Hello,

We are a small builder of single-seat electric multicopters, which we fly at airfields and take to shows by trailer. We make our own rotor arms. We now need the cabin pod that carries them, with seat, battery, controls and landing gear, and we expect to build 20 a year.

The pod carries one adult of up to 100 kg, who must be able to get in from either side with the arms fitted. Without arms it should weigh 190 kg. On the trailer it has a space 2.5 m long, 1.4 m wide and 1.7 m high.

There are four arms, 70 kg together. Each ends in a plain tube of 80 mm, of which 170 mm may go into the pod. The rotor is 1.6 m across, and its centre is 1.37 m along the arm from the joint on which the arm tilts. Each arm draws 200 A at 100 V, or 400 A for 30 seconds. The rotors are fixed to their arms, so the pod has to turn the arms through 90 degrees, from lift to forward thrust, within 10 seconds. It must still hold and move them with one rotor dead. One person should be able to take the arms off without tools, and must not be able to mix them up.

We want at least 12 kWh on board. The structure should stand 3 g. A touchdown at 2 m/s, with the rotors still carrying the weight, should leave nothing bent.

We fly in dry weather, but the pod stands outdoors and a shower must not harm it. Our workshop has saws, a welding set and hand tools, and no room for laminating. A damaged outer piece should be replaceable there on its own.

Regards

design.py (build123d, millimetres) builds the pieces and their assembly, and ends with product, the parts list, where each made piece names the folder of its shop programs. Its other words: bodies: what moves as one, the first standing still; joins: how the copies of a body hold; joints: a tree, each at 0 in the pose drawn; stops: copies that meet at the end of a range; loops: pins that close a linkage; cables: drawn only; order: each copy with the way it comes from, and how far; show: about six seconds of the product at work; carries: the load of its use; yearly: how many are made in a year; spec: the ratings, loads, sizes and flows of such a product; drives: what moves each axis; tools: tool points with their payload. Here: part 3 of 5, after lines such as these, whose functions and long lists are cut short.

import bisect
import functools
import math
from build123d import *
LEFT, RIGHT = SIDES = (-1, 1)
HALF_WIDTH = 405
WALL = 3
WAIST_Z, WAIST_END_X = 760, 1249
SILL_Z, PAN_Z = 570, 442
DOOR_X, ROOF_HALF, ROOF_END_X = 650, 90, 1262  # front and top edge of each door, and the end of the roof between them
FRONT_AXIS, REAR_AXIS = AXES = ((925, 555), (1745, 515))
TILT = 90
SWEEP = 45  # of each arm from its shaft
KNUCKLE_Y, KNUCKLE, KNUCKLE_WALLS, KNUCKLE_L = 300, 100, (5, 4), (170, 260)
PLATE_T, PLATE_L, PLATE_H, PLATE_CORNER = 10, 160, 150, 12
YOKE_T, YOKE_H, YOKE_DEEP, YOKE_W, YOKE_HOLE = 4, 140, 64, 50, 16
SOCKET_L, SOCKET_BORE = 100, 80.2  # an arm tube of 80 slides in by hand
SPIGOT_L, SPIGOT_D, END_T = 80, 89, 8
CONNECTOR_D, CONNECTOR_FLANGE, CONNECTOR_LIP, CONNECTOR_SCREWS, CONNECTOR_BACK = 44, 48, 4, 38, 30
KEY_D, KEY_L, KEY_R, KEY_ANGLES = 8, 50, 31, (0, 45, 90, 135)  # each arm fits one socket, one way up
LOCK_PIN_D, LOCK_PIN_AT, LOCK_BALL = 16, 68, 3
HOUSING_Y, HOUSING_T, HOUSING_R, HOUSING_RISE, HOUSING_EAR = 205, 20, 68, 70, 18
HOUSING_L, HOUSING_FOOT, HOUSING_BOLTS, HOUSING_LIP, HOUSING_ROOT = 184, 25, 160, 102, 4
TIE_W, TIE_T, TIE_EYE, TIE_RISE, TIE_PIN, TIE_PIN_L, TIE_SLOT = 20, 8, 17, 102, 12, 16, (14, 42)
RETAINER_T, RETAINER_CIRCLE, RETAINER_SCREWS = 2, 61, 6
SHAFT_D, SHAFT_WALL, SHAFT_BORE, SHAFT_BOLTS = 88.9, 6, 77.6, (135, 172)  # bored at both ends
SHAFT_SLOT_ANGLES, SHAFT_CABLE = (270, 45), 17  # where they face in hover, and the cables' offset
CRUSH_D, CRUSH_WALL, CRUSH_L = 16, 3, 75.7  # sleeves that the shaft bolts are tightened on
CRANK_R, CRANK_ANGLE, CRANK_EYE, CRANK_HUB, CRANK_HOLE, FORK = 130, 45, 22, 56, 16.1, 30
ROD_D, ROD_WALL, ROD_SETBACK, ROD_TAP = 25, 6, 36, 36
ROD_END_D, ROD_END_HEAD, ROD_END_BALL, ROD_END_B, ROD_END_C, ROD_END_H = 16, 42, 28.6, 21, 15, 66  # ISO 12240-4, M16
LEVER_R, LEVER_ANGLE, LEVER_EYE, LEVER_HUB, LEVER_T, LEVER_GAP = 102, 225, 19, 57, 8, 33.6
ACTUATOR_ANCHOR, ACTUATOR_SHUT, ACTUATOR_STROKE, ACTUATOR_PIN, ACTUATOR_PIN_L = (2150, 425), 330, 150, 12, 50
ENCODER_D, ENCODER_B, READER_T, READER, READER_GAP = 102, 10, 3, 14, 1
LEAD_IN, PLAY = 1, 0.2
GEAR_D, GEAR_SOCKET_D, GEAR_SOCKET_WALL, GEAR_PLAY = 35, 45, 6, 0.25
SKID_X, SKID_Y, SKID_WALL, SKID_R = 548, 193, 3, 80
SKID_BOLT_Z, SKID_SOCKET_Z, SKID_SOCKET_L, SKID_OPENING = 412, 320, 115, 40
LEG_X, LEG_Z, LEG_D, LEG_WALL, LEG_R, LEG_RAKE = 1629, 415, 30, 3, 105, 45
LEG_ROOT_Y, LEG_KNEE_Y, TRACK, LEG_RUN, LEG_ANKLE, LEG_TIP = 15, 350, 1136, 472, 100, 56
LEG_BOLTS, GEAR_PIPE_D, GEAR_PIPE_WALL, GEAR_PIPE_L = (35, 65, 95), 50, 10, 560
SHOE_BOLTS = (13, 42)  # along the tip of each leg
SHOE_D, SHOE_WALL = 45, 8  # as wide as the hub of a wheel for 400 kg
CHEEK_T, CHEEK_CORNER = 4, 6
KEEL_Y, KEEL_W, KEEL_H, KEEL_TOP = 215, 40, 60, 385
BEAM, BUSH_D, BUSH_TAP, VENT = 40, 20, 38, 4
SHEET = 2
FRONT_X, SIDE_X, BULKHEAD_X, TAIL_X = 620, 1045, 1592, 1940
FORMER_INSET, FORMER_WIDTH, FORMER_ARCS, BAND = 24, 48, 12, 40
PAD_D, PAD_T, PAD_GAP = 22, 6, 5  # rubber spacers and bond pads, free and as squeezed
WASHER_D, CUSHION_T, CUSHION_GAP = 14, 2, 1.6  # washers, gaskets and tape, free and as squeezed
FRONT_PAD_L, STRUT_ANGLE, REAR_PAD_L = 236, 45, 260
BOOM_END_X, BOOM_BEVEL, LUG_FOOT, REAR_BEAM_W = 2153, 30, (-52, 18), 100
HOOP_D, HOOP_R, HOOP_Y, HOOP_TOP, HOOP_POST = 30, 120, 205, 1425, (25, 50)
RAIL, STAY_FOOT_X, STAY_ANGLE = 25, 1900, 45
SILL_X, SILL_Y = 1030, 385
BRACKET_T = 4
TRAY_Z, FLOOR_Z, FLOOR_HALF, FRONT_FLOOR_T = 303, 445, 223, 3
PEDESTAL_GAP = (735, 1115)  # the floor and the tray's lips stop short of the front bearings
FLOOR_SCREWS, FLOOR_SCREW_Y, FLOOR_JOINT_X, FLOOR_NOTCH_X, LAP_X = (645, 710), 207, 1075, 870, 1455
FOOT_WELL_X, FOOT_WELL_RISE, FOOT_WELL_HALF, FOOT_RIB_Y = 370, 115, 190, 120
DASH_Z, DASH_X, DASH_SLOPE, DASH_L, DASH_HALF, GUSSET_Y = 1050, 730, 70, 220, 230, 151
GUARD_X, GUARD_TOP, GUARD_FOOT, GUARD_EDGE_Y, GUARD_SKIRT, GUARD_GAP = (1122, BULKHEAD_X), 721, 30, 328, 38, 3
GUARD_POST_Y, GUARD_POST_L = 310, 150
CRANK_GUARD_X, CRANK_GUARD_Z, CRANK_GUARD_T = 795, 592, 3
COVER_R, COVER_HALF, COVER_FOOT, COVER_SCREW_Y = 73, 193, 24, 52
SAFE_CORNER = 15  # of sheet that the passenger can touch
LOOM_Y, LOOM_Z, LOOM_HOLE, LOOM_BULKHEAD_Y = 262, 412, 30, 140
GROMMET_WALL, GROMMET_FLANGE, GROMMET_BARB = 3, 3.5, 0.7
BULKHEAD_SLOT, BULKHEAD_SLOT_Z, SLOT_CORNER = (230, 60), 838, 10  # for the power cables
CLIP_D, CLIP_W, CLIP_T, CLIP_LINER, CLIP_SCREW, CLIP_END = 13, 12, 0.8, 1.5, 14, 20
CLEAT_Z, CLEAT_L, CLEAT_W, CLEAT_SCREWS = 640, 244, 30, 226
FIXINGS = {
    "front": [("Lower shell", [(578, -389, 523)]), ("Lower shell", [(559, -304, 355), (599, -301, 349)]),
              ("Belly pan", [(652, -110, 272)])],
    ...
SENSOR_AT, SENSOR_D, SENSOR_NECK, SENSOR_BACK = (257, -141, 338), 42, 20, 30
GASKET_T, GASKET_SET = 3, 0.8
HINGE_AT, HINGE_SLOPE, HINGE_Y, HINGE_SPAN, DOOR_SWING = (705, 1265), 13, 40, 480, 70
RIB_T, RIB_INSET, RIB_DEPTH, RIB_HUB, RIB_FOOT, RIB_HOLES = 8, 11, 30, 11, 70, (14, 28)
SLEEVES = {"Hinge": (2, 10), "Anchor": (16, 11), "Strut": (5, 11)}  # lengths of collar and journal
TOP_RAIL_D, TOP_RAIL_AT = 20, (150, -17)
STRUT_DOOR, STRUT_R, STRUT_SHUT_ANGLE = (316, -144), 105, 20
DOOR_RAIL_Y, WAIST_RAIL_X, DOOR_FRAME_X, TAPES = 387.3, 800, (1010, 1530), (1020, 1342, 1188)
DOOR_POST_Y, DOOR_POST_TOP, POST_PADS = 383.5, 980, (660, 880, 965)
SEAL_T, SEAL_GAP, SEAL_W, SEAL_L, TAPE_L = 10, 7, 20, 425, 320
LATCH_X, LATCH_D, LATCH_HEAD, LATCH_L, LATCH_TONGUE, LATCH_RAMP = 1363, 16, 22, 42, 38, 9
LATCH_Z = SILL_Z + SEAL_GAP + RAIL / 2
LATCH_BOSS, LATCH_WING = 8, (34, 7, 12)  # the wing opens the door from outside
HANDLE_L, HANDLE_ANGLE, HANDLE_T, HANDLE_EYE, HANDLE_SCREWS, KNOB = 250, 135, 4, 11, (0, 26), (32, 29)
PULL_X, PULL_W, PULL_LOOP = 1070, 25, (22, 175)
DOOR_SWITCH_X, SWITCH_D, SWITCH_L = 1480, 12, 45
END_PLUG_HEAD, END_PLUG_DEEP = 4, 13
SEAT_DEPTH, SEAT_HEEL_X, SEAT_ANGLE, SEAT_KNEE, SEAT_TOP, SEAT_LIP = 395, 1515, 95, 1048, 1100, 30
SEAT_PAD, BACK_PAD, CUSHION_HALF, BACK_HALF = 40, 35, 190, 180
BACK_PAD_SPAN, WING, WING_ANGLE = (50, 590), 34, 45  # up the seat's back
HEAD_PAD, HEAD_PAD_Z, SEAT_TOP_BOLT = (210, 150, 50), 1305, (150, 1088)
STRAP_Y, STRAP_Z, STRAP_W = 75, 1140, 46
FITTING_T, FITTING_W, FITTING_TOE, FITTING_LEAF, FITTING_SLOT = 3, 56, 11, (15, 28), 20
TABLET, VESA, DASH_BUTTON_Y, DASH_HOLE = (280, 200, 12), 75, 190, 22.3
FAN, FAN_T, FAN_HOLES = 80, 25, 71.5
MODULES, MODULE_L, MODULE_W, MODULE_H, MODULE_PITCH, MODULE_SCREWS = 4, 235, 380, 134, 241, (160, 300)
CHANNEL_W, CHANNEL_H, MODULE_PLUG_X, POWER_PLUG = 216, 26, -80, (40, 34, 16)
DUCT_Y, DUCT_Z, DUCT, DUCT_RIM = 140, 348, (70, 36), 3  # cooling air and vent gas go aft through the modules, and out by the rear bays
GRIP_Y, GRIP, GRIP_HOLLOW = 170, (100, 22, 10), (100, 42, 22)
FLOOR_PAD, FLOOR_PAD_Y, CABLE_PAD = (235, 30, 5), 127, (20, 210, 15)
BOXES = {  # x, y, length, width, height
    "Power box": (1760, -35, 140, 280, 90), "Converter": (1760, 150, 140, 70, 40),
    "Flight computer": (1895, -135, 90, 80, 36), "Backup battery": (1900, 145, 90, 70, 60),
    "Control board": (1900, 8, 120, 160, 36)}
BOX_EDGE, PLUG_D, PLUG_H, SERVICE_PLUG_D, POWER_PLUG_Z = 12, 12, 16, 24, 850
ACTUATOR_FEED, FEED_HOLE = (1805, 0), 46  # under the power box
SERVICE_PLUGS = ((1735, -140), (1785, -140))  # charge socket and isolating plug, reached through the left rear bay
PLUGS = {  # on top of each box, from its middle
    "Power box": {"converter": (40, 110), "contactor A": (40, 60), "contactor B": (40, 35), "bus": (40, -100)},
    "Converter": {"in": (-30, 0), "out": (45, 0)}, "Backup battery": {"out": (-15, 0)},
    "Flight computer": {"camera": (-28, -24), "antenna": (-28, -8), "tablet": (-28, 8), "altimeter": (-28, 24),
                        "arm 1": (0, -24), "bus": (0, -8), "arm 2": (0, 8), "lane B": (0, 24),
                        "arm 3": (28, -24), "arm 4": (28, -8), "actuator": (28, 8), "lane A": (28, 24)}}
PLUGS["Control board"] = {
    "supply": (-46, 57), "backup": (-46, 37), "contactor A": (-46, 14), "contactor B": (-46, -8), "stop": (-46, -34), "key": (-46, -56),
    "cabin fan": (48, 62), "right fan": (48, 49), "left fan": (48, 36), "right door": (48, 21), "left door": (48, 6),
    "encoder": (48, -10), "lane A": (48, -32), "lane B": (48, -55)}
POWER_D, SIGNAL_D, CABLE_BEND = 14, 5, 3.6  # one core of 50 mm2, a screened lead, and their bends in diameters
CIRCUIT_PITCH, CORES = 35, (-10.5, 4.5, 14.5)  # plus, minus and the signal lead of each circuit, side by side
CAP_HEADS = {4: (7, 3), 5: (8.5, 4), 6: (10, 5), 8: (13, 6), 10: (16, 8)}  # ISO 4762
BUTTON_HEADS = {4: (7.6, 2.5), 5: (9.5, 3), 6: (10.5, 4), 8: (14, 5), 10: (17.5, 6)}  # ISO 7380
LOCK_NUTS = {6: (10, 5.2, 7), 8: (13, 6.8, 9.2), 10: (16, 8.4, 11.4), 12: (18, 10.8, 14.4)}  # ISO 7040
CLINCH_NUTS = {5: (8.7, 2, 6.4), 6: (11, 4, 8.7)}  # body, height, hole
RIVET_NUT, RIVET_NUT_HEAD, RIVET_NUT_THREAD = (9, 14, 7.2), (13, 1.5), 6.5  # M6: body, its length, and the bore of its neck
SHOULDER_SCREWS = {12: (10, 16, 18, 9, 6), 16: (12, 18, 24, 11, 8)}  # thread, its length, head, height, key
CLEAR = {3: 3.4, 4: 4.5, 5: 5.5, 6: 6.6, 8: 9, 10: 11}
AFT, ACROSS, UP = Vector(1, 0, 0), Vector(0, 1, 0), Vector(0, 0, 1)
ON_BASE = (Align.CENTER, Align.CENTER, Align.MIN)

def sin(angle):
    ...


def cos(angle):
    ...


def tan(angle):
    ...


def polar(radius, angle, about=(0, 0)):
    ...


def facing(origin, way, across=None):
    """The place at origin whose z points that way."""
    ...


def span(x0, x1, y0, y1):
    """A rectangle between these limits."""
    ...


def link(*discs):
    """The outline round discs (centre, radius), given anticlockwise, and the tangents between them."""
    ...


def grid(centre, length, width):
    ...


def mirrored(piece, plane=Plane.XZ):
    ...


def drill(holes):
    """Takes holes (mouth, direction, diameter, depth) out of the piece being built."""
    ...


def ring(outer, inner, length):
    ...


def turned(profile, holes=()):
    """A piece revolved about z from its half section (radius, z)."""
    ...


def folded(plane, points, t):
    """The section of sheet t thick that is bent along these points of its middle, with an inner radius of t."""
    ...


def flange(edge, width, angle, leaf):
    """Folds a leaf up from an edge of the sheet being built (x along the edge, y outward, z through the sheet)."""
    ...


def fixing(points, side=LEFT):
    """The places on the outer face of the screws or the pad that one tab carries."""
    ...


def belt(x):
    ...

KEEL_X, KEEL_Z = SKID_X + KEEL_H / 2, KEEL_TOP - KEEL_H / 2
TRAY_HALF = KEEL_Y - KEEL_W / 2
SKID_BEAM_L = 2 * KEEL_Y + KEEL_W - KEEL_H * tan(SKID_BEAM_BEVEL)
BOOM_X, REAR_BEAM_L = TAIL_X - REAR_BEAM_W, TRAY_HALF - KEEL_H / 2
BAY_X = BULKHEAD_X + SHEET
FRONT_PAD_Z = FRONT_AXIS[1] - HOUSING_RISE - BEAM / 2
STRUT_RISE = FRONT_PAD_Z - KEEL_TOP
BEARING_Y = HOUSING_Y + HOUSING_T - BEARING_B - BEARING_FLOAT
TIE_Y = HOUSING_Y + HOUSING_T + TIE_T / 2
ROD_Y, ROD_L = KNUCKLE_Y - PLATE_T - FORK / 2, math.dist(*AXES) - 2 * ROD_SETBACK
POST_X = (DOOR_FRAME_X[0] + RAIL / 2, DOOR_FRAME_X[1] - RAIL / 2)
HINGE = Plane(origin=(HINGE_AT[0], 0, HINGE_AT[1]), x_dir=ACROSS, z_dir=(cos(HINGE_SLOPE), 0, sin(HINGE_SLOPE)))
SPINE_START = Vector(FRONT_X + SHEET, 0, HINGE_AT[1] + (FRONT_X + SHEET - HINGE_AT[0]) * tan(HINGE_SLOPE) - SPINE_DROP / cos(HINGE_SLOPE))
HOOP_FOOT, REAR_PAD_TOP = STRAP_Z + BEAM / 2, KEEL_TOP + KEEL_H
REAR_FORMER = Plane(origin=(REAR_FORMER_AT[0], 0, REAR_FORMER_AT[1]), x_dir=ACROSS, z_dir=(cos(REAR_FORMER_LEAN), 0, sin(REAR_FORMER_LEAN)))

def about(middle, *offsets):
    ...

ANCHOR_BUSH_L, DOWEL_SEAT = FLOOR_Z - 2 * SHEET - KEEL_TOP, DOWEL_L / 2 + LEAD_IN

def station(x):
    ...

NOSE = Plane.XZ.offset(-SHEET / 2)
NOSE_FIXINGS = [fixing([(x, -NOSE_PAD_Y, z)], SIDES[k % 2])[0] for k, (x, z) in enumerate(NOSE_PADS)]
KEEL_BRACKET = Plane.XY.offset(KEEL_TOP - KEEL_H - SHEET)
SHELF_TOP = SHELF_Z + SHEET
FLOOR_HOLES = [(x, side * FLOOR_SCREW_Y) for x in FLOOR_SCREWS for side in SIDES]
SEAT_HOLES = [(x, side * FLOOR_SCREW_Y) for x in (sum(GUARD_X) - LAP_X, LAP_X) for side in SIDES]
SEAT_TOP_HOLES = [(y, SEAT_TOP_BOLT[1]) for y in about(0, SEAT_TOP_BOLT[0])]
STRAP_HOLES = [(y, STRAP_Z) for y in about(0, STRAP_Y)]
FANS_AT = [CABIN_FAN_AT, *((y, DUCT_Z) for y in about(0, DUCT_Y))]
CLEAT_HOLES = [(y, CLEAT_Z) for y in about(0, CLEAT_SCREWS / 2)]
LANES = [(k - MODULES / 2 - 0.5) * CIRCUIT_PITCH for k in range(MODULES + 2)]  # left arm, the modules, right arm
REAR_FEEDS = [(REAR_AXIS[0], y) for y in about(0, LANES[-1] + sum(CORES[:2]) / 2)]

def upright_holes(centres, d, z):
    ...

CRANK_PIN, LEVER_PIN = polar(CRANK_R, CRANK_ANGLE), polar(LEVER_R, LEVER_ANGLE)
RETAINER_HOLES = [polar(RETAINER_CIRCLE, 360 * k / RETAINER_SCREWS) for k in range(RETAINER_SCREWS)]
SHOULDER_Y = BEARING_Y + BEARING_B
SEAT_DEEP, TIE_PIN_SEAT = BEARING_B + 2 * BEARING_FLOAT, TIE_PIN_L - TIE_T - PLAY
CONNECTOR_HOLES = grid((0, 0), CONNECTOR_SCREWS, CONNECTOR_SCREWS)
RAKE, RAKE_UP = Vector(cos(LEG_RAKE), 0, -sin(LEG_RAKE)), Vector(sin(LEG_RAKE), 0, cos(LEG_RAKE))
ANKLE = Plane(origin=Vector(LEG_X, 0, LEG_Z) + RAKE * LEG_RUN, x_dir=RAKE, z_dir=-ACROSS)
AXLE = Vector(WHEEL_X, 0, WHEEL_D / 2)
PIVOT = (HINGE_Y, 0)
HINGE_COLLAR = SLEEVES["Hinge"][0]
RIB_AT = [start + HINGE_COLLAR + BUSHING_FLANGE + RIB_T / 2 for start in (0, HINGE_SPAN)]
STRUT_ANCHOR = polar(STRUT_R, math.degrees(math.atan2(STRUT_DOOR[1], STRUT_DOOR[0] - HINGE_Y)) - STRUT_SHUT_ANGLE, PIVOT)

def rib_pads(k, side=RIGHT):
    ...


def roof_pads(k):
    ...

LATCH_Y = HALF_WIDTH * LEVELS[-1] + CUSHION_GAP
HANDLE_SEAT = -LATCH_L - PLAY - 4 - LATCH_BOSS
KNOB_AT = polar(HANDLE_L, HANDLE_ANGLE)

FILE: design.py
def make_latch_tongue():
    """The tongue lies along x; the boss for the inside lever stands opposite."""
    root, tip = -LATCH_L - PLAY, LATCH_TONGUE - LATCH_D / 2
    with BuildPart() as tongue:
        with BuildSketch(Plane.XY.offset(root)):
            add(link(((-tip, 0), LATCH_D / 2), ((tip, 0), LATCH_HEAD / 2)))
        extrude(amount=-4)
        with Locations((tip, 0, root)):  # a cone draws the door on to its seal
            Cone(LATCH_HEAD / 2, LATCH_HEAD / 2 - LATCH_RAMP, SILL_Y - RAIL / 2 - 0.1 - LATCH_Y - root, align=ON_BASE)
        with BuildSketch(Plane.XY.offset(root - 4)):
            with Locations((-HANDLE_SCREWS[1] / 2, 0)):
                SlotCenterToCenter(HANDLE_SCREWS[1], LATCH_D - 2)
        extrude(amount=-LATCH_BOSS)
        drill([(Vector(-x, 0, HANDLE_SEAT), UP, 5, 10) for x in HANDLE_SCREWS])
    return tongue.part


def make_latch_lever():
    """Brings the door release above the armrest, in front of the elbow; it is pulled back to open."""
    hubs = [(0, y) for y in HANDLE_SCREWS]
    with BuildPart() as lever:
        with BuildSketch():
            add(link(*[(centre, HANDLE_EYE) for centre in (*hubs, KNOB_AT)]))
            with Locations(hubs):
                Circle(CLEAR[5] / 2, mode=Mode.SUBTRACT)
            with Locations(KNOB_AT):
                Circle(CLEAR[6] / 2, mode=Mode.SUBTRACT)
        extrude(amount=HANDLE_T / 2, both=True)
    return lever.part


def make_latch_knob():
    d, height = KNOB
    with BuildPart() as knob:
        with Locations((0, 0, height - d / 2)):
            Sphere(d / 2)
        split(bisect_by=Plane.XY)
        drill([(UP * 0, UP, 6, 13)])
    return knob.part


def make_door_pull():
    """A loop of webbing on an eyelet, hung from the waist rail; x points inboard."""
    width, length = PULL_LOOP
    with BuildPart() as pull:
        with BuildSketch(Plane.XZ):
            add(span(-RAIL / 2 + SHEET, RAIL + SHEET, -2 * SHEET, 0))
            with Locations((RAIL + SHEET, -length / 2)):
                SlotOverall(length, width, rotation=90)
                SlotOverall(length - 2 * SHEET, width - 2 * SHEET, rotation=90, mode=Mode.SUBTRACT)
        extrude(amount=PULL_W / 2, both=True)
        drill([(UP * 0, -UP, CLEAR[6], 2 * SHEET)])
    return pull.part


def make_pull_nut():
    """A blind rivet nut, without the collar that it folds inside the rail"""
    (body, length, neck), (head, height) = RIVET_NUT, RIVET_NUT_HEAD
    return turned([(3, -length), (body / 2, -length), (body / 2, 0), (head / 2, 0), (head / 2, height), (neck / 2, height),
                   (neck / 2, RIVET_NUT_THREAD - length), (3, RIVET_NUT_THREAD - length)])


def make_latch_nut():
    return nut(LATCH_D, LATCH_HEAD - 2, 4)


def make_latch_gasket():
    return ring(LATCH_HEAD, LATCH_D + PLAY, CUSHION_T)


def block(length, width, height, corner=0):
    with BuildPart() as part:
        Box(length, width, height, align=ON_BASE)
        if corner:
            fillet(part.edges().filter_by(Axis.Z) + part.edges().group_by(Axis.Z)[-1], corner)
    return part.part


def make_door_seal():
    return block(SEAL_L, SEAL_W, SEAL_T)


def make_door_tape():
    return block(TAPE_L, RAIL, CUSHION_T)


def stud_unit(d, height, stud, length):
    """A round unit on a threaded stud, which goes through a panel."""
    with BuildPart() as unit:
        Cylinder(d / 2, height, align=ON_BASE)
        fillet(unit.edges().group_by(Axis.Z)[-1], min(height / 2, d / 4))
        Cylinder(stud / 2, length, align=(Align.CENTER, Align.CENTER, Align.MAX))
    return unit.part


def make_door_switch():
    return stud_unit(SWITCH_D + 5, 4, SWITCH_D, SWITCH_L)


def make_stud_nut():
    return nut(SWITCH_D, SWITCH_D + 5, 4)


# Cabin

SEAT_Z = FLOOR_Z + SHEET
BACK = Plane(origin=(SEAT_HEEL_X, 0, FLOOR_Z + SHEET / 2), x_dir=-ACROSS, z_dir=(-sin(SEAT_ANGLE), 0, -cos(SEAT_ANGLE))).offset(SHEET / 2)
FRONT_FLOOR_Z = FLOOR_Z - SHEET + FRONT_FLOOR_T
COVER_X = (FRONT_AXIS[0] - COVER_R, FLOOR_JOINT_X + 2 * SHEET)
COVER_SCREWS = [(x + side * (COVER_FOOT + SHEET) / 2, y, z) for x, side, z in zip(COVER_X, SIDES, (FRONT_FLOOR_Z, FLOOR_Z)) for y in about(0, COVER_SCREW_Y)]
GUARD_POSTS = [(x, side * GUARD_POST_Y) for side in SIDES for x in (GUARD_X[0] + RAIL / 2, GUARD_X[1] - RAIL / 2)]


def floor_between(front, rear, notch, t):
    """Lies on the tray's lips, and on pads on the battery modules; the cables come up through a notch in its rear edge."""
    with BuildPart() as floor:
        with BuildSketch():
            add(span(front + 1, rear - 1, -FLOOR_HALF, FLOOR_HALF))
            with Locations([(sum(PEDESTAL_GAP) / 2, y) for y in about(0, KEEL_Y + KEEL_W / 2)]):
                RectangleRounded(PEDESTAL_GAP[1] - PEDESTAL_GAP[0], 2 * (KEEL_W + 1), KEEL_W / 4, mode=Mode.SUBTRACT)
            with Locations((rear, 0)):
                RectangleRounded(2 * (rear - notch), CHANNEL_W + SLOT_CORNER, SLOT_CORNER, mode=Mode.SUBTRACT)
            for holes, d in ((FLOOR_HOLES, CLEAR[6]), (SEAT_HOLES, CLEAR[10]), ([hole[:2] for hole in COVER_SCREWS], CLINCH_NUTS[5][2])):
                with Locations(holes):
                    Circle(d / 2, mode=Mode.SUBTRACT)
        extrude(amount=t)
    return floor.part


def make_front_floor():
    return floor_between(FRONT_X + SHEET, FLOOR_JOINT_X, FLOOR_NOTCH_X, FRONT_FLOOR_T)


def make_rear_floor():
    return floor_between(FLOOR_JOINT_X, BULKHEAD_X, SEAT_HEEL_X, SHEET)


def make_shaft_cover():
    """Shuts in the front shaft, its bolts and its cables, and ties the two floors together; the knees lie over it."""
    (front, rear), (x, z), facet = COVER_X, FRONT_AXIS, COVER_R * tan(22.5)
    toe, heel = FRONT_FLOOR_Z + SHEET / 2, FLOOR_Z + SHEET / 2
    section = [(front - COVER_FOOT, toe), (front, toe), (front, z + facet), (x - facet, z + COVER_R), (x + facet, z + COVER_R),
               (rear, z + COVER_R + x + facet - rear), (rear, heel), (rear + COVER_FOOT, heel)]
    with BuildPart() as cover:
        extrude(folded(Plane.XZ, section, SHEET), amount=COVER_HALF, both=True)
        drill([(Vector(hole), UP, CLEAR[5], SHEET) for hole in COVER_SCREWS])
    return cover.part


def make_seat_shell():
    """Pan and back, with a wing folded forward on each side. The lip in front carries the pan from keel to keel."""
    pan, wall, front = FLOOR_Z + SHEET / 2, BULKHEAD_X - SHEET / 2, SEAT_HEEL_X - SEAT_DEPTH - 2 * SHEET
    knee = SEAT_HEEL_X + (SEAT_KNEE - pan) * tan(SEAT_ANGLE - 90)
    section = [(front, pan + SEAT_LIP), (front, pan), (SEAT_HEEL_X, pan), (knee, SEAT_KNEE), (wall, SEAT_KNEE + wall - knee), (wall, SEAT_TOP)]
    low, high = BACK_PAD_SPAN
    with BuildSketch() as wing:
        add(span((low - high) / 2, (high - low) / 2, 0, WING))
        fillet(wing.vertices().group_by(Axis.Y)[-1], WING / 2)
    with BuildPart() as seat:
        extrude(folded(Plane.XZ, section, SHEET), amount=FLOOR_HALF, both=True)
        for side in SIDES:
            extrude(BACK.offset(10) * span(side * BACK_HALF, side * HALF_WIDTH, -10, SEAT_TOP), amount=-2 * BAND, mode=Mode.SUBTRACT)
            edge = Plane(origin=BACK.from_local_coords((side * BACK_HALF, (low + high) / 2, -SHEET)), x_dir=BACK.y_dir * -side, z_dir=BACK.z_dir)
            flange(edge, high - low, WING_ANGLE, wing.face())
        drill([(Vector(BULKHEAD_X, *hole), -AFT, CLEAR[6], SHEET) for hole in SEAT_TOP_HOLES] + upright_holes(SEAT_HOLES, CLEAR[10], FLOOR_Z))
    return seat.part


def make_rod_guard():
    """Keeps the passenger off the push rod and the tie strap, and is the armrest; a post carries each end of its lip.

    It is drawn from its middle, so that it serves both sides.
    """
    wall, top, edge, middle = FLOOR_HALF - SHEET / 2, GUARD_TOP - SHEET / 2, GUARD_EDGE_Y - SHEET / 2, sum(GUARD_X) / 2
    section = [(wall - GUARD_FOOT, SEAT_Z + SHEET / 2), (wall, SEAT_Z + SHEET / 2), (wall, top), (edge, top), (edge, top - GUARD_SKIRT)]
    with BuildPart() as guard:
        extrude(folded(station(0), section, SHEET), amount=GUARD_X[1] - middle - SHEET, both=True)
        fillet(guard.edges().filter_by(Axis.Y).filter_by_position(Axis.Y, edge - SHEET, edge + SHEET).group_by(Axis.Z)[0], SAFE_CORNER)
        drill(upright_holes([(x - middle, y) for x, y in SEAT_HOLES if y > 0], CLEAR[10], SEAT_Z))
        drill(upright_holes([(x - middle, y) for x, y in GUARD_POSTS if y > 0], CLEAR[6], GUARD_TOP - SHEET))
    return guard.part


@functools.cache
def make_right_crank_guard():
    """Stands between the passenger's leg and a front crank. It leans on the bearing housing, and laps over the rod guard at its post."""
    t, (post_x, _) = CRANK_GUARD_T, GUARD_POSTS[0]
    wall, top, edge = HOUSING_Y - t / 2, GUARD_TOP + t / 2, GUARD_EDGE_Y + PLAY + t / 2
    section = [(wall, CRANK_GUARD_Z), (wall, top), (edge, top), (edge, top - GUARD_SKIRT / 2)]
    with BuildPart() as guard:
        extrude(folded(station(CRANK_GUARD_X), section, t), amount=post_x + RAIL / 2 - CRANK_GUARD_X, dir=AFT)
        fillet(guard.edges().filter_by(Axis.Y).group_by(Axis.Z)[0], SAFE_CORNER)
        with BuildSketch(Plane.XZ.offset(-HOUSING_Y)):
            with Locations(FRONT_AXIS):
                Circle(SHAFT_D / 2 + GUARD_GAP)
                with Locations(RETAINER_HOLES[1:3]):
                    Circle(CLEAR[5] / 2)
                SlotCenterPoint((0, TIE_RISE / 2), (0, TIE_RISE), CLEAR[10])  # passes the tie pin's tip
        extrude(amount=t, mode=Mode.SUBTRACT)
        drill([(Vector(post_x, GUARD_POST_Y, GUARD_TOP), UP, CLEAR[6], t)])
    return guard.part


def make_left_crank_guard():
    return mirrored(make_right_crank_guard())


def make_seat_cushion():
    return block(SEAT_DEPTH - 10, 2 * CUSHION_HALF, SEAT_PAD, 15)


def make_back_cushion():
    return block(2 * BACK_HALF - 10, BACK_PAD_SPAN[1] - BACK_PAD_SPAN[0], BACK_PAD, 15)


def make_head_cushion():
    return block(*HEAD_PAD, 15)


def make_harness():
    """Four-point harness, buckled over the empty seat; each strap is sewn into its fitting."""
    heel, leaf = FITTING_LEAF[0] + SHEET / 2, FITTING_LEAF[1] + 2 * SHEET
    slot, lap, hip = SEAT_Z + SHEET + FITTING_SLOT, SEAT_Z + SEAT_PAD + SHEET / 2, FLOOR_SCREW_Y - heel
    over = [(-hip - 4 * SHEET, slot), (-hip, slot), (-hip, lap), (hip, lap), (hip, slot), (hip + 4 * SHEET, slot)]
    crest = BACK.from_local_coords((0, BACK_PAD_SPAN[1], BACK_PAD + SHEET / 2))
    down = [(BULKHEAD_X - FITTING_SLOT, STRAP_Z - heel + 4 * SHEET), (BULKHEAD_X - FITTING_SLOT, STRAP_Z - heel), (BULKHEAD_X - leaf, STRAP_Z - heel),
            (crest.X, crest.Z), (crest.X - (crest.Z - lap) * tan(SEAT_ANGLE - 90), lap), (LAP_X, lap)]
    with BuildPart() as harness:
        extrude(folded(station(LAP_X), over, SHEET), amount=STRAP_W / 2, both=True)
        for side in SIDES:
            extrude(folded(Plane.XZ.offset(side * STRAP_Y), down, SHEET), amount=STRAP_W / 2, both=True)
        with Locations((LAP_X - STRAP_W / 4, 0, lap)):
            Cylinder(STRAP_W / 2 + 8, 16, align=ON_BASE)  # rotary buckle
    return harness.part


def make_harness_fitting():
    """Steel end plate for an M10 bolt on the origin."""
    heel, leaf = FITTING_LEAF[0] - FITTING_T / 2, FITTING_LEAF[1]
    with BuildPart() as fitting:
        extrude(folded(Plane.XZ, [(-FITTING_TOE, FITTING_T / 2), (heel, FITTING_T / 2), (heel, leaf)], FITTING_T), amount=FITTING_W / 2, both=True)
        with Locations((heel, 0, FITTING_SLOT)):
            Box(FITTING_T, STRAP_W, 2 * SHEET, mode=Mode.SUBTRACT)
        drill([(UP * 0, UP, CLEAR[10], FITTING_T)])
    return fitting.part


def make_tablet():
    """Its back takes VESA 75."""
    with BuildPart() as tablet:
        add(block(*TABLET, 4))
        Cylinder(PLUG_D / 2, PLUG_H, align=(Align.CENTER, Align.CENTER, Align.MAX))
        drill([(Vector(x, y, 0), UP, 4, 9) for x, y in grid((0, 0), VESA, VESA)])
    return tablet.part


def make_stop_button():
    r = DASH_HOLE // 2
    with BuildPart() as button:
        add(turned([(0, -13), (r, -13), (r, 0), (r + 3.5, 0), (r + 3.5, 11), (r - 2, 11), (r - 2, 20), (20, 20), (20, 39), (0, 39)]))
        fillet(button.edges().group_by(Axis.Z)[-1], 9)
    return button.part


def make_key_switch():
    with BuildPart() as switch:
        add(stud_unit(30, 9, 2 * (DASH_HOLE // 2), 13))
        with BuildSketch(Plane.XZ):
            with Locations((0, 22)):
                RectangleRounded(22, 28, 6)
        extrude(amount=1.5, both=True)
    return switch.part


def make_switch_nut():
    return nut(2 * (DASH_HOLE // 2), 27, 6)


def make_contact_block():
    return block(30, 38, 34, 2)


def make_antenna():
    return stud_unit(60, 18, SWITCH_D, 20)


def make_chin_sensor():
    return stud_unit(SENSOR_D, 14, SENSOR_NECK, SENSOR_BACK)


def make_sensor_gasket():
    return ring(SENSOR_D, SENSOR_NECK + PLAY, GASKET_T)


def make_sensor_nut():
    return nut(SENSOR_NECK, SENSOR_NECK + 10, 5)


def make_fan():
    with BuildPart() as fan:
        with BuildSketch():
            RectangleRounded(FAN, FAN, 4)
            Circle(FAN / 2 - 2, mode=Mode.SUBTRACT)
            Circle(FAN / 4)
            with PolarLocations(FAN * 3 / 8 - 1, 7):
                Rectangle(FAN / 4 + 1, 2)
            with GridLocations(FAN_HOLES, FAN_HOLES, 2, 2):
                Circle(4 / 2, mode=Mode.SUBTRACT)
        extrude(amount=FAN_T)
    return fan.part


# Battery and electronics

def make_battery_module():
    """The cables lie in the channel along its top. Two ducts run through it, and its cells vent into them."""
    ducts = [(y, DUCT_Z - TRAY_Z - SHEET) for y in about(0, DUCT_Y)]
    with BuildPart() as module:
        add(block(MODULE_L, MODULE_W, MODULE_H, 4))
        with Locations((0, 0, MODULE_H - CHANNEL_H)):
            Box(MODULE_L, CHANNEL_W, CHANNEL_H, align=ON_BASE, mode=Mode.SUBTRACT)
            with Locations((MODULE_PLUG_X, LANES[-2])):
                Box(*POWER_PLUG, align=ON_BASE)
        for wider, mode in ((2 * DUCT_RIM, Mode.ADD), (0, Mode.SUBTRACT)):  # a gasket round each mouth meets the next module's
            with BuildSketch(station(0)):
                with Locations(ducts):
                    SlotOverall(DUCT[0] + wider, DUCT[1] + wider)
            extrude(amount=(MODULE_PITCH - PLAY) / 2, both=True, mode=mode)
        for side in SIDES:  # hand grips
            with Locations((0, side * GRIP_Y, MODULE_H - GRIP[2])):
                Box(*GRIP, align=ON_BASE, mode=Mode.SUBTRACT)
                with Locations((0, side * (GRIP[1] - GRIP_HOLLOW[1]) / 2, -GRIP_HOLLOW[2])):
                    Box(*GRIP_HOLLOW, align=ON_BASE, mode=Mode.SUBTRACT)
        drill([(Vector(x, y, 0), UP, 6, 18) for x, y in grid((0, 0), *MODULE_SCREWS)])
    return module.part


def equipment(name):
    """A cased unit with four M5 holes underneath and its plugs on top."""
    _, _, length, width, height = BOXES[name]
    with BuildPart() as unit:
        add(block(length, width, height, 4))
        with Locations([(x, y, height) for x, y in PLUGS[name].values()]):
            Cylinder(PLUG_D / 2, PLUG_H, align=ON_BASE)
        drill([(Vector(x, y, 0), UP, 5, 12) for x, y in grid((0, 0), length - 2 * BOX_EDGE, width - 2 * BOX_EDGE)])
    return unit.part


def make_power_box():
    x0, y0, length, _, _ = BOXES["Power box"]
    with BuildPart() as box:
        add(equipment("Power box"))
        with BuildSketch(station(-length / 2)):
            with Locations([(y - y0, POWER_PLUG_Z - SHELF_TOP) for y in LANES]):
                Rectangle(*POWER_PLUG[1:])
        extrude(amount=-PLUG_H)
        with BuildSketch():
            for places, d in ((REAR_FEEDS, POWER_PLUG[1] - 4), (SERVICE_PLUGS, SERVICE_PLUG_D), ([ACTUATOR_FEED], PLUG_D)):
                with Locations([(x - x0, y - y0) for x, y in places]):
                    Circle(d / 2)
        extrude(amount=-PLUG_H)
    return box.part


def make_converter():
    return equipment("Converter")


def make_flight_computer():
    return equipment("Flight computer")


def make_backup_battery():
    return equipment("Backup battery")


def make_control_board():
    return equipment("Control board")


def grommet_section(edge, t=SHEET):
    """The half section of a grommet in a wall t thick, whose hole reaches to this edge."""
    return [(edge + r, z) for r, z in ((-GROMMET_WALL, -3), (-GROMMET_BARB, -3), (GROMMET_BARB, -0.5), (GROMMET_BARB, 0), (0, 0), (0, t),
                                       (GROMMET_FLANGE, t), (GROMMET_FLANGE, t + 2), (-GROMMET_WALL, t + 2))]


def make_grommet():
    return turned(grommet_section(LOOM_HOLE / 2))


def make_bracket_grommet():
    return turned(grommet_section(LOOM_HOLE / 2, BRACKET_T))


def make_bulkhead_grommet():
    with BuildSketch() as opening:
        RectangleRounded(*BULKHEAD_SLOT, SLOT_CORNER)
    with BuildPart() as grommet:
        with BuildSketch(Plane.YZ):
            Polygon(*grommet_section(BULKHEAD_SLOT[1] / 2), align=None)
        sweep(path=opening.wire())
    return grommet.part


CLIP_R = CLIP_D / 2 + CLIP_LINER + CLIP_T

def make_loom_clip():
    """Band and lining as one; the loom runs along y."""
    with BuildPart() as clip:
        with BuildSketch(Plane.XZ):
            add(span(0, CLIP_END, 0, 2 * CLIP_T))
            with Locations((0, CLIP_R)):
                Circle(CLIP_R)
                Circle(CLIP_D / 2, mode=Mode.SUBTRACT)
        extrude(amount=CLIP_W / 2, both=True)
        drill([(AFT * CLIP_SCREW, UP, 5.3, 2 * CLIP_T)])
    return clip.part


CORE_D = (POWER_D, POWER_D, SIGNAL_D)


def core_y(lane, core):
    """Where one cable of a circuit lies; the left arm's mirror the right arm's."""
    return lane + CORES[core] * (-1 if lane == LANES[0] else 1)


def make_cable_cleat():
    """Both halves as one."""
    with BuildPart() as cleat:
        add(block(CLEAT_L, CLEAT_W, 2 * POWER_D, 3))
        drill([(Vector(-core_y(lane, core), -CLEAT_W / 2, POWER_D), ACROSS, d, CLEAT_W) for lane in LANES for core, d in enumerate(CORE_D)])
        drill([(AFT * x, UP, CLEAR[5], 2 * POWER_D) for x, _ in CLEAT_HOLES])
    return cleat.part


def make_floor_pad():
    return block(*FLOOR_PAD)


def make_cable_pad():
    """Under the rear floor, it grips the cables where their loops to the front shaft begin."""
    return block(*CABLE_PAD)


# Standard fasteners

def screw(head, d, length, key):
    """A screw from its head's half section, with a hexagon socket."""
    top = max(z for _, z in head)
    with BuildPart() as part:
        add(turned([(0, -length), (d * 0.42, -length), (d / 2, d * 0.08 - length), *head, (0, top)]))
        with BuildSketch(Plane.XY.offset(top)):
            RegularPolygon(key / 2, 6, major_radius=False)
        extrude(amount=-key * 0.55, mode=Mode.SUBTRACT)
    return part.part


def cap_screw(d, length):
    head, key = CAP_HEADS[d]
    return screw([(d / 2, 0), (head / 2, 0), (head / 2, 0.9 * d), (head / 2 - 0.1 * d, d)], d, length, key)


def button_screw(d, length):
    head, key = BUTTON_HEADS[d]
    return screw([(d / 2, 0), (head / 2, 0), (head / 2, 0.1 * d), (head * 0.42, 0.33 * d), (key * 0.65, 0.55 * d)], d, length, key)


def shoulder_screw(d, length):
    """The shoulder stands on z = 0."""
    thread, thread_l, head, height, key = SHOULDER_SCREWS[d]
    r = d / 2 - 0.01
    return screw([(thread / 2, 0), (r, 0), (r, length), (head / 2, length), (head / 2, length + height - 0.5), (head / 2 - 0.5, length + height)], thread, thread_l, key)


def nut(d, flats, height):
    with BuildPart() as part:
        with BuildSketch():
            RegularPolygon(flats / 2, 6, major_radius=False)
            Circle(d / 2, mode=Mode.SUBTRACT)
        extrude(amount=height)
    return part.part


def lock_nut(d):
    flats, hexagon, height = LOCK_NUTS[d]
    with BuildPart() as part:
        add([nut(d, flats, hexagon), ring(flats - 1, d, height)])
    return part.part


def make_dome_nut():
    """DIN 1587, M10."""
    with BuildPart() as part:
        add([nut(10, 16, 8), ring(15.2, 10, 12.4)])
        with Locations((0, 0, 12.4)):
            Sphere(15.2 / 2, arc_size1=0, align=ON_BASE)
    return part.part


def clinch_nut(d):
    body, height, hole = CLINCH_NUTS[d]
    return turned([(d / 2, -0.9), (hole / 2, -0.9), (hole / 2, 0), (body / 2, 0), (body / 2, height), (d / 2, height)])


# Where each copy stands. Of two, the left one comes first; of the four at the shafts' ends, front left, front right, rear left, rear right

def lying(start, way, up=UP):
    """The place of a tube that runs from start that way."""
    return Plane(origin=start, x_dir=way, z_dir=up).location


def rising(start, angle, aft=1):
    return lying(start, (aft * cos(angle), 0, sin(angle)), (-aft * sin(angle), 0, cos(angle)))


def flat_on(point, y):
    """The place of a plate that stands along the pod."""
    return facing((point[0], y, point[1]), -ACROSS, AFT)


def on(plane, x=0, y=0, z=0, way=1):
    """A place on a plane, looking out of it or, with way -1, into it."""
    return facing(plane.from_local_coords((x, y, z)), plane.z_dir * way, plane.x_dir * way)


def shaft(k, y=0, offset=(0, 0)):
    return Vector(AXES[k][0] + offset[0], y, AXES[k][1] + offset[1])


ENDS = [(k, side) for k in (0, 1) for side in SIDES]
SLOT_WAYS = [Vector(cos(angle), 0, sin(angle)) for angle in SHAFT_SLOT_ANGLES]
BOLT_WAYS = [ACROSS.cross(way) for way in SLOT_WAYS]
HOUSINGS = [Plane(origin=shaft(k, side * HOUSING_Y), x_dir=AFT * -side, z_dir=ACROSS * side) for k, side in ENDS]
ARM_WAYS = [Vector(SIDES[k] * sin(SWEEP), side * cos(SWEEP), 0) for k, side in ENDS]
SOCKETS = [Plane(origin=shaft(k, side * KNUCKLE_Y) + way * KNUCKLE_L[k], x_dir=UP, z_dir=way) for (k, side), way in zip(ENDS, ARM_WAYS)]
SOCKET_FEET = [Plane(origin=socket.offset(-SPIGOT_L).origin, x_dir=socket.x_dir * cos(angle) + socket.y_dir * sin(angle), z_dir=socket.z_dir)
               for socket, angle in zip(SOCKETS, KEY_ANGLES)]
ROD_WAY = (shaft(1) - shaft(0)).normalized()
ROD_ENDS = [Plane(origin=shaft(k, side * ROD_Y, CRANK_PIN), x_dir=ACROSS.cross(ROD_WAY), z_dir=ROD_WAY * SIDES[k]) for k, side in ENDS]
CRANK_PINS = [Plane(origin=shaft(k, side * KNUCKLE_Y, CRANK_PIN), z_dir=ACROSS * -side) for k, side in ENDS]
ANCHOR, ROD_PIN = Vector(ACTUATOR_ANCHOR[0], 0, ACTUATOR_ANCHOR[1]), shaft(1, 0, LEVER_PIN)
ACTUATOR = Plane(origin=ANCHOR, x_dir=(ROD_PIN - ANCHOR).cross(ACROSS), z_dir=ROD_PIN - ANCHOR)
LEVER_ARM = min((pin - shaft(1)).cross((pin - ANCHOR).normalized()).length for pin in (ROD_PIN, shaft(1, 0, polar(LEVER_R, LEVER_ANGLE + TILT))))
ACTUATOR_OUT = (ROD_PIN - ANCHOR).length - ACTUATOR_SHUT
LEVER_YS = about(0, (LEVER_GAP + LEVER_T) / 2)
READER_SEAT = Plane(origin=shaft(1, -HOUSING_Y), x_dir=-AFT, z_dir=ACROSS)
YOKE_X = (YOKE_DEEP - YOKE_T) * tan(SWEEP) - KNUCKLE / 2 / cos(SWEEP) - YOKE_W / 2
SKID_BOLTS = [Plane(origin=(SKID_X, side * SKID_Y, SKID_BOLT_Z), z_dir=ACROSS * side) for side in SIDES]
GEAR_BOLTS = [Plane(origin=(LEG_X, side * y, LEG_Z)) for side in SIDES for y in LEG_BOLTS]
SHOE_PINS = [Plane(origin=ANKLE.origin + RAKE * run + ACROSS * (side * TRACK / 2), z_dir=ACROSS * side) for side in SIDES for run in SHOE_BOLTS]
SHAFT_PINS = [Plane(origin=shaft(k, side * y), z_dir=BOLT_WAYS[k]) for k, side in ENDS for y in SHAFT_BOLTS]
AXLES = [Plane(origin=AXLE + ACROSS * (side * TRACK / 2), z_dir=ACROSS * side) for side in SIDES]
SENSORS = [fixing([SENSOR_AT], side)[0] for side in SIDES]
LATCHES = [Plane(origin=(LATCH_X, side * LATCH_Y, LATCH_Z), x_dir=-UP, z_dir=ACROSS * side) for side in SIDES]
LEVERS = [Plane(origin=latch.offset(HANDLE_SEAT).origin, z_dir=-latch.z_dir) for latch in LATCHES]
KNOBS = [Plane(origin=lever.origin + AFT * KNOB_AT[0] + UP * KNOB_AT[1], z_dir=lever.z_dir) for lever in LEVERS]
PULLS = [Plane(origin=(PULL_X, side * DOOR_RAIL_Y, WAIST_Z + RAIL / 2), x_dir=ACROSS * -side, z_dir=UP) for side in SIDES]
FITTINGS = ([Plane(origin=(LAP_X, side * FLOOR_SCREW_Y, SEAT_Z + SHEET), x_dir=ACROSS * -side, z_dir=UP) for side in SIDES]
            + [Plane(origin=(BULKHEAD_X, *hole), x_dir=-UP, z_dir=-AFT) for hole in STRAP_HOLES])
POST_TOP = GUARD_TOP - SHEET - END_PLUG_HEAD
FAN_SEATS = [Plane(origin=(BAY_X, *at), x_dir=ACROSS, z_dir=AFT) for at in FANS_AT]
STRUT_AT = SLEEVES["Anchor"][0] + SLEEVES["Anchor"][1] / 2
RIB_BACK = RIB_AT[0] + RIB_T / 2

# Each screw and pad of the skin: its former, its panel, its side and its place
FIXED = [(group, name, side, place) for group, tabs in FIXINGS.items() for name, points in tabs for side in SIDES for place in fixing(points, side)]
SCREWED = [entry for entry in FIXED if entry[1]]


def glazed(place, side):
    """The panel that lies over a bond pad of the cage."""
    x, _, z = place.origin
    name = "lower shell" if x < DOOR_X else "crown" if z > belt(x)[1] else "rear cowl"
    return f"{SIDE_NAMES[side].capitalize()} {name}-1"


SIDE_NAMES = {LEFT: "left", RIGHT: "right"}
FORMERS = {"front": "Front former-1", "bulkhead": "Bulkhead-1", "rear": "Rear former-1", "tail": "Tail former-1",
           "keel": "{} keel bracket-1", "side": "{} side former-1"}


def former_of(group, side):
    return FORMERS[group].format(SIDE_NAMES[side].capitalize())


# Each bond pad: what carries it, the panel on it, and its place
BONDED = [(former_of(group, side), glazed(place, side), place) for group, name, side, place in FIXED if not name]
BONDED += [("Nose bow-1", glazed(place, SIDES[k % 2]), place) for k, place in enumerate(NOSE_FIXINGS)]
BONDED += [(f"{end} hinge bracket-1", "Roof strip-1", place) for k, end in enumerate(("Front", "Rear")) for place in roof_pads(k)]
for n, side in enumerate(SIDES, 1):
    door = f"{SIDE_NAMES[side].capitalize()} door"
    BONDED += [(f"{end} rib-{n}", f"{door} glass-1", place) for k, end in enumerate(("Front", "Rear")) for place in rib_pads(k, side)]
    BONDED += [(f"Rear post-{n}", f"{door} {'glass' if z == POST_PADS[-1] else 'panel'}-1",
                Plane(origin=(POST_X[1], side * (DOOR_POST_Y + RAIL / 2 + PAD_GAP + WALL), z), z_dir=ACROSS * side)) for z in POST_PADS]


def by_hinge(point, side, along):
    return HINGE.from_local_coords((side * point[0], point[1], along))


def strut_eye(side, at, toward):
    return facing(by_hinge(at, side, STRUT_AT), HINGE.z_dir, by_hinge(toward, side, 0) - by_hinge(at, side, 0))


def knuckle_place(n):
    (k, side), way = ENDS[n], ARM_WAYS[n]
    return lying(shaft(k, side * KNUCKLE_Y), way, (SIDES[k] * cos(SWEEP), -side * sin(SWEEP), 0))


def box_place(name):
    return [Location((*BOXES[name][:2], SHELF_TOP))]


# Each sleeve of the doors, and the face that it is clamped to
PIVOTS = [(name, Plane(origin=by_hinge(point, side, along), x_dir=ACROSS, z_dir=HINGE.z_dir)) for name, point, along in (
    ("Hinge", PIVOT, 0), ("Hinge", PIVOT, HINGE_SPAN), ("Anchor", STRUT_ANCHOR, 0), ("Strut", STRUT_DOOR, RIB_BACK)) for side in SIDES]

# The tube ends that a hand can reach
OPEN_ENDS = [(f"{tube}-{n}", facing((x, side * y, z), way, ACROSS)) for n, side in enumerate(SIDES, 1) for tube, x, y, z, way in (
    ("Sill", SILL_X, SILL_Y, SILL_Z - RAIL / 2, -AFT), ("Waist rail", WAIST_RAIL_X, DOOR_RAIL_Y, WAIST_Z, -AFT),
    ("Bottom rail", DOOR_FRAME_X[0], DOOR_RAIL_Y, LATCH_Z, -AFT), ("Rear post", POST_X[1], DOOR_POST_Y, LATCH_Z - RAIL / 2, -UP),
    ("Rear post", POST_X[1], DOOR_POST_Y, DOOR_POST_TOP, UP))]
HERE = [Location()]
PLACES = {
    "Keel": [Location((KEEL_X, side * KEEL_Y, KEEL_Z)) for side in SIDES],
    "Skid beam": [lying((SKID_X, -SKID_BEAM_L / 2, KEEL_Z), ACROSS, AFT)],
    "Skid socket": [lying((SKID_X, side * SKID_Y, SKID_SOCKET_Z), UP, ACROSS) for side in SIDES],
    "Rear beam": [lying((TAIL_X - REAR_BEAM_W / 2, side * KEEL_H / 2, KEEL_Z), ACROSS * side) for side in SIDES],
    "Tail boom": [Location((BOOM_X, 0, KEEL_Z))],
    "Anchor lug": [flat_on(ACTUATOR_ANCHOR, y) for y in LEVER_YS],
    "Front pad": [Location((FRONT_AXIS[0] - FRONT_PAD_L / 2, side * KEEL_Y, FRONT_PAD_Z)) for side in SIDES],
    "Pad strut": [rising((FRONT_AXIS[0] + end * (FRONT_PAD_L / 2 + STRUT_RISE / tan(STRUT_ANGLE)), side * KEEL_Y, KEEL_TOP), STRUT_ANGLE, -end)
                  for side in SIDES for end in SIDES],
    "Rear pad": [Location((BAY_X, side * KEEL_Y, LEG_Z)) for side in SIDES],
    "Front bush": [Location(shaft(0, side * KEEL_Y, (x, -HOUSING_RISE))) for side in SIDES for x in about(0, HOUSING_BOLTS / 2)],
    "Rear bush": [Location(shaft(1, side * KEEL_Y, (x, -HOUSING_RISE))) for side in SIDES for x in about(0, HOUSING_BOLTS / 2)],
    "Gear pipe": [lying((LEG_X, -GEAR_PIPE_L / 2, LEG_Z), ACROSS)],
    "Sill": [Location((SILL_X, side * SILL_Y, SILL_Z - RAIL / 2)) for side in SIDES],
    "Sill bracket": [facing((GUARD_X[0] - BRACKET_T / 2, 0, 0), AFT * side, ACROSS * side) for side in SIDES],
    "Guard post": [lying((*at, POST_TOP - GUARD_POST_L), UP, AFT) for at in GUARD_POSTS],
    "Hoop post": [lying((BAY_X + HOOP_POST[1] / 2, side * (TRAY_HALF + HOOP_POST[0] / 2), REAR_PAD_TOP), UP, AFT) for side in SIDES],
    "Harness bar": [lying((BAY_X + BEAM / 2, -HOOP_Y - HOOP_D / 2, STRAP_Z), ACROSS)],
    "Anchor bush": [Location((*hole, KEEL_TOP + ANCHOR_BUSH_L)) for hole in SEAT_HOLES] + [facing((BAY_X, *hole), -AFT) for hole in STRAP_HOLES],
    "Roll hoop": [Location((BAY_X + HOOP_D / 2, 0, 0))],
    "Spine": [rising(SPINE_START, HINGE_SLOPE)],
    "Roof link": [Location((BAY_X + HOOP_D, 0, HOOP_TOP))],
    "Stay": [rising((STAY_FOOT_X, side * KEEL_Y, KEEL_TOP), STAY_ANGLE) for side in SIDES],
    "Front former": [station(FRONT_X).location], "Side former": [station(SIDE_X).location], "Keel bracket": [KEEL_BRACKET.location],
    "Bulkhead": [station(BULKHEAD_X).location], "Rear former": [REAR_FORMER.location], "Tail former": [station(TAIL_X).location],
    "Nose bow": [NOSE.location],
    "Foot rib": [flat_on((0, 0), side * FOOT_RIB_Y) for side in SIDES],
    "Dash gusset": [flat_on((0, 0), side * GUSSET_Y) for side in SIDES],
    "Front hinge bracket": [HINGE.location], "Rear hinge bracket": [HINGE.offset(HINGE_SPAN).location],

    "Cross tube": [lying(shaft(k, -BEARING_Y), ACROSS, SLOT_WAYS[k]) for k in (0, 1)],
    "Shaft grommet": [lying(shaft(k, side * LANES[-1]), ACROSS, SLOT_WAYS[k]) for k, side in ENDS],
    "Trunnion": [facing(shaft(k, side * SHOULDER_Y), ACROSS * side, BOLT_WAYS[k]) for k, side in ENDS],
    "Bearing housing": [on(housing) for housing in HOUSINGS],
    "Bearing ring": [on(housing, z=BEARING_Y - HOUSING_Y) for housing in HOUSINGS],
    "Bearing retainer": [on(housing, z=HOUSING_T) for housing in HOUSINGS],
    "Retainer screw": [on(housing, *hole, HOUSING_T + RETAINER_T) for housing in HOUSINGS for hole in RETAINER_HOLES],
    "Dowel sleeve": [Location(shaft(k, side * KEEL_Y, (x, -HOUSING_RISE))) for k, side in ENDS for x in about(0, HOUSING_BOLTS / 2)],
    "Housing bolt": [Location(shaft(k, side * KEEL_Y, (x, HOUSING_FOOT - HOUSING_RISE))) for k, side in ENDS for x in about(0, HOUSING_BOLTS / 2)],
    "Crush sleeve": [lying(pin.offset(-CRUSH_L / 2).origin, pin.z_dir, ACROSS) for pin in SHAFT_PINS],
    "Shaft bolt": [on(pin, z=SHAFT_D / 2) for pin in SHAFT_PINS],
    "Shaft nut": [on(pin, z=-SHAFT_D / 2, way=-1) for pin in SHAFT_PINS],
    "Knuckle plate": [flat_on(AXES[k], side * (KNUCKLE_Y - PLATE_T / 2)) for k, side in ENDS],
    "Crank cheek": [flat_on(AXES[k], side * (ROD_Y - FORK / 2 - PLATE_T / 2)) for k, side in ENDS],
    "Front knuckle": [knuckle_place(0), knuckle_place(1)], "Rear knuckle": [knuckle_place(2), knuckle_place(3)],
    "Yoke": [facing(shaft(1, side * KNUCKLE_Y, (YOKE_X, 0)), ACROSS * side, AFT) for side in SIDES],
    "Tilt lever": [flat_on(REAR_AXIS, y) for y in LEVER_YS],
    "Arm socket": [on(socket) for socket in SOCKETS],
    "Knuckle end": [on(socket) for socket in SOCKETS[2:]],
    "Connector plate": [on(foot) for foot in SOCKET_FEET],
    "Key pin": [on(foot, KEY_R) for foot in SOCKET_FEET],
    "Arm connector": [on(foot, z=END_T) for foot in SOCKET_FEET],
    "Connector screw": [on(foot, *hole, END_T + CONNECTOR_LIP) for foot in SOCKET_FEET for hole in CONNECTOR_HOLES],
    "Lock pin": [facing(socket.offset(LOCK_PIN_AT).origin - UP * (KNUCKLE / 2), -UP, socket.z_dir) for socket in SOCKETS],
    "Socket cap": [on(socket, z=SOCKET_L) for socket in SOCKETS[:2]],
    "Push rod": [on(end, z=-ROD_SETBACK, way=-1) for end in ROD_ENDS[:2]],
    "Rod end": [on(end) for end in ROD_ENDS],
    "Jam nut": [on(end, z=-ROD_SETBACK) for end in ROD_ENDS],
    "Tie strap": [facing((shaft(0, side * TIE_Y) + shaft(1, side * TIE_Y)) / 2 + UP * TIE_RISE, -ACROSS, ROD_WAY) for side in SIDES],
    "Tie pin": [on(housing, 0, TIE_RISE, HOUSING_T - TIE_PIN_SEAT) for housing in HOUSINGS],
    "Rod spacer": [facing(end.origin + ACROSS * (way * ROD_END_B / 2), ACROSS * way) for end in ROD_ENDS for way in SIDES],
    "Crank pin": [on(pin) for pin in CRANK_PINS],
    "Crank washer": [on(pin, way=-1) for pin in CRANK_PINS],
    "Crank nut": [on(pin, z=-2.5, way=-1) for pin in CRANK_PINS],
    "Actuator housing": [on(ACTUATOR)], "Actuator rod": [on(ACTUATOR, z=ACTUATOR_SHUT + ACTUATOR_OUT)],
    "Actuator pin": [facing(pin - ACROSS * (ACTUATOR_PIN_L / 2), ACROSS) for pin in (ROD_PIN, ANCHOR)],
    "Actuator nut": [facing(pin - ACROSS * (ACTUATOR_PIN_L / 2), -ACROSS) for pin in (ROD_PIN, ANCHOR)],
    "Encoder ring": [on(READER_SEAT, z=READER_T + 1)], "Encoder reader": [on(READER_SEAT)],
    "Reader screw": [on(READER_SEAT, *hole, READER_T) for hole in RETAINER_HOLES[1:3]],

    "Leg": [Location((LEG_X, 0, LEG_Z))],
    # The gear's bolts work in shear, and their nuts are only nipped up
    "Skid bolt": [on(bolt, z=GEAR_SOCKET_D / 2) for bolt in SKID_BOLTS], "Gear bolt": [on(bolt, z=GEAR_PIPE_D / 2) for bolt in GEAR_BOLTS],
    "Gear nut": [on(bolt, z=-d / 2, way=-1) for bolts, d in ((GEAR_BOLTS, GEAR_PIPE_D), (SKID_BOLTS, GEAR_SOCKET_D)) for bolt in bolts],
    "Wheel shoe": [lying(ANKLE.origin + ACROSS * (side * TRACK / 2), RAKE, ACROSS) for side in SIDES],
    "Shoe bolt": [on(pin, z=SHOE_D / 2 + CHEEK_T) for pin in SHOE_PINS], "Shoe nut": [on(pin, z=-SHOE_D / 2 - CHEEK_T, way=-1) for pin in SHOE_PINS],
    "Wheel cheek": [on(ANKLE, z=-y) for side in SIDES for y in about(side * TRACK / 2, (SHOE_D + CHEEK_T) / 2)],
    "Wheel hood": [on(ANKLE, z=-side * TRACK / 2) for side in SIDES],
    "Wheel": [on(axle) for axle in AXLES],
    "Axle bolt": [on(axle, z=SHOE_D / 2 + CHEEK_T) for axle in AXLES],
    "Axle nut": [on(axle, z=-SHOE_D / 2 - CHEEK_T, way=-1) for axle in AXLES],

    "Panel screw": [on(place, z=CUSHION_GAP) for *_, place in SCREWED],
    "Panel washer": [on(place, z=CUSHION_GAP - CUSHION_T) for *_, place in SCREWED],
    "Panel spacer": [on(place, z=-WALL - PAD_GAP) for *_, place in SCREWED],
    "Panel nut": [on(place, z=-WALL - PAD_GAP - SHEET, way=-1) for *_, place in SCREWED],
    "Bond pad": [on(place, z=-WALL - PAD_GAP) for *_, place in BONDED],

    "Front rib": [on(HINGE, z=RIB_AT[0], way=side) for side in SIDES], "Rear rib": [on(HINGE, z=RIB_AT[1], way=side) for side in SIDES],
    "Top rail": [lying(by_hinge(TOP_RAIL_AT, side, RIB_BACK), HINGE.z_dir, HINGE.y_dir) for side in SIDES],
    "Waist rail": [Location((WAIST_RAIL_X, side * DOOR_RAIL_Y, WAIST_Z)) for side in SIDES],
    "Bottom rail": [Location((DOOR_FRAME_X[0], side * DOOR_RAIL_Y, LATCH_Z)) for side in SIDES],
    "Front post": [lying((POST_X[0], side * DOOR_RAIL_Y, LATCH_Z + RAIL / 2), UP, -AFT) for side in SIDES],
    "Rear post": [lying((POST_X[1], side * DOOR_POST_Y, LATCH_Z - RAIL / 2), UP, AFT) for side in SIDES],
    "Door tape": [facing((x, side * (DOOR_RAIL_Y + RAIL / 2), z), ACROSS * side, AFT) for side in SIDES for x, z in zip(TAPES, (WAIST_Z, WAIST_Z, LATCH_Z))],
    "Door seal": [Location((SILL_X + 5 + SEAL_L / 2, side * (SILL_Y + 1), SILL_Z)) for side in SIDES],
    "End plug": [place for _, place in OPEN_ENDS],
    "Hinge bushing": [on(face, z=HINGE_COLLAR) for name, face in PIVOTS if name == "Hinge"],
    **{f"{kind} sleeve": [on(face) for name, face in PIVOTS if name == kind] for kind in SLEEVES},
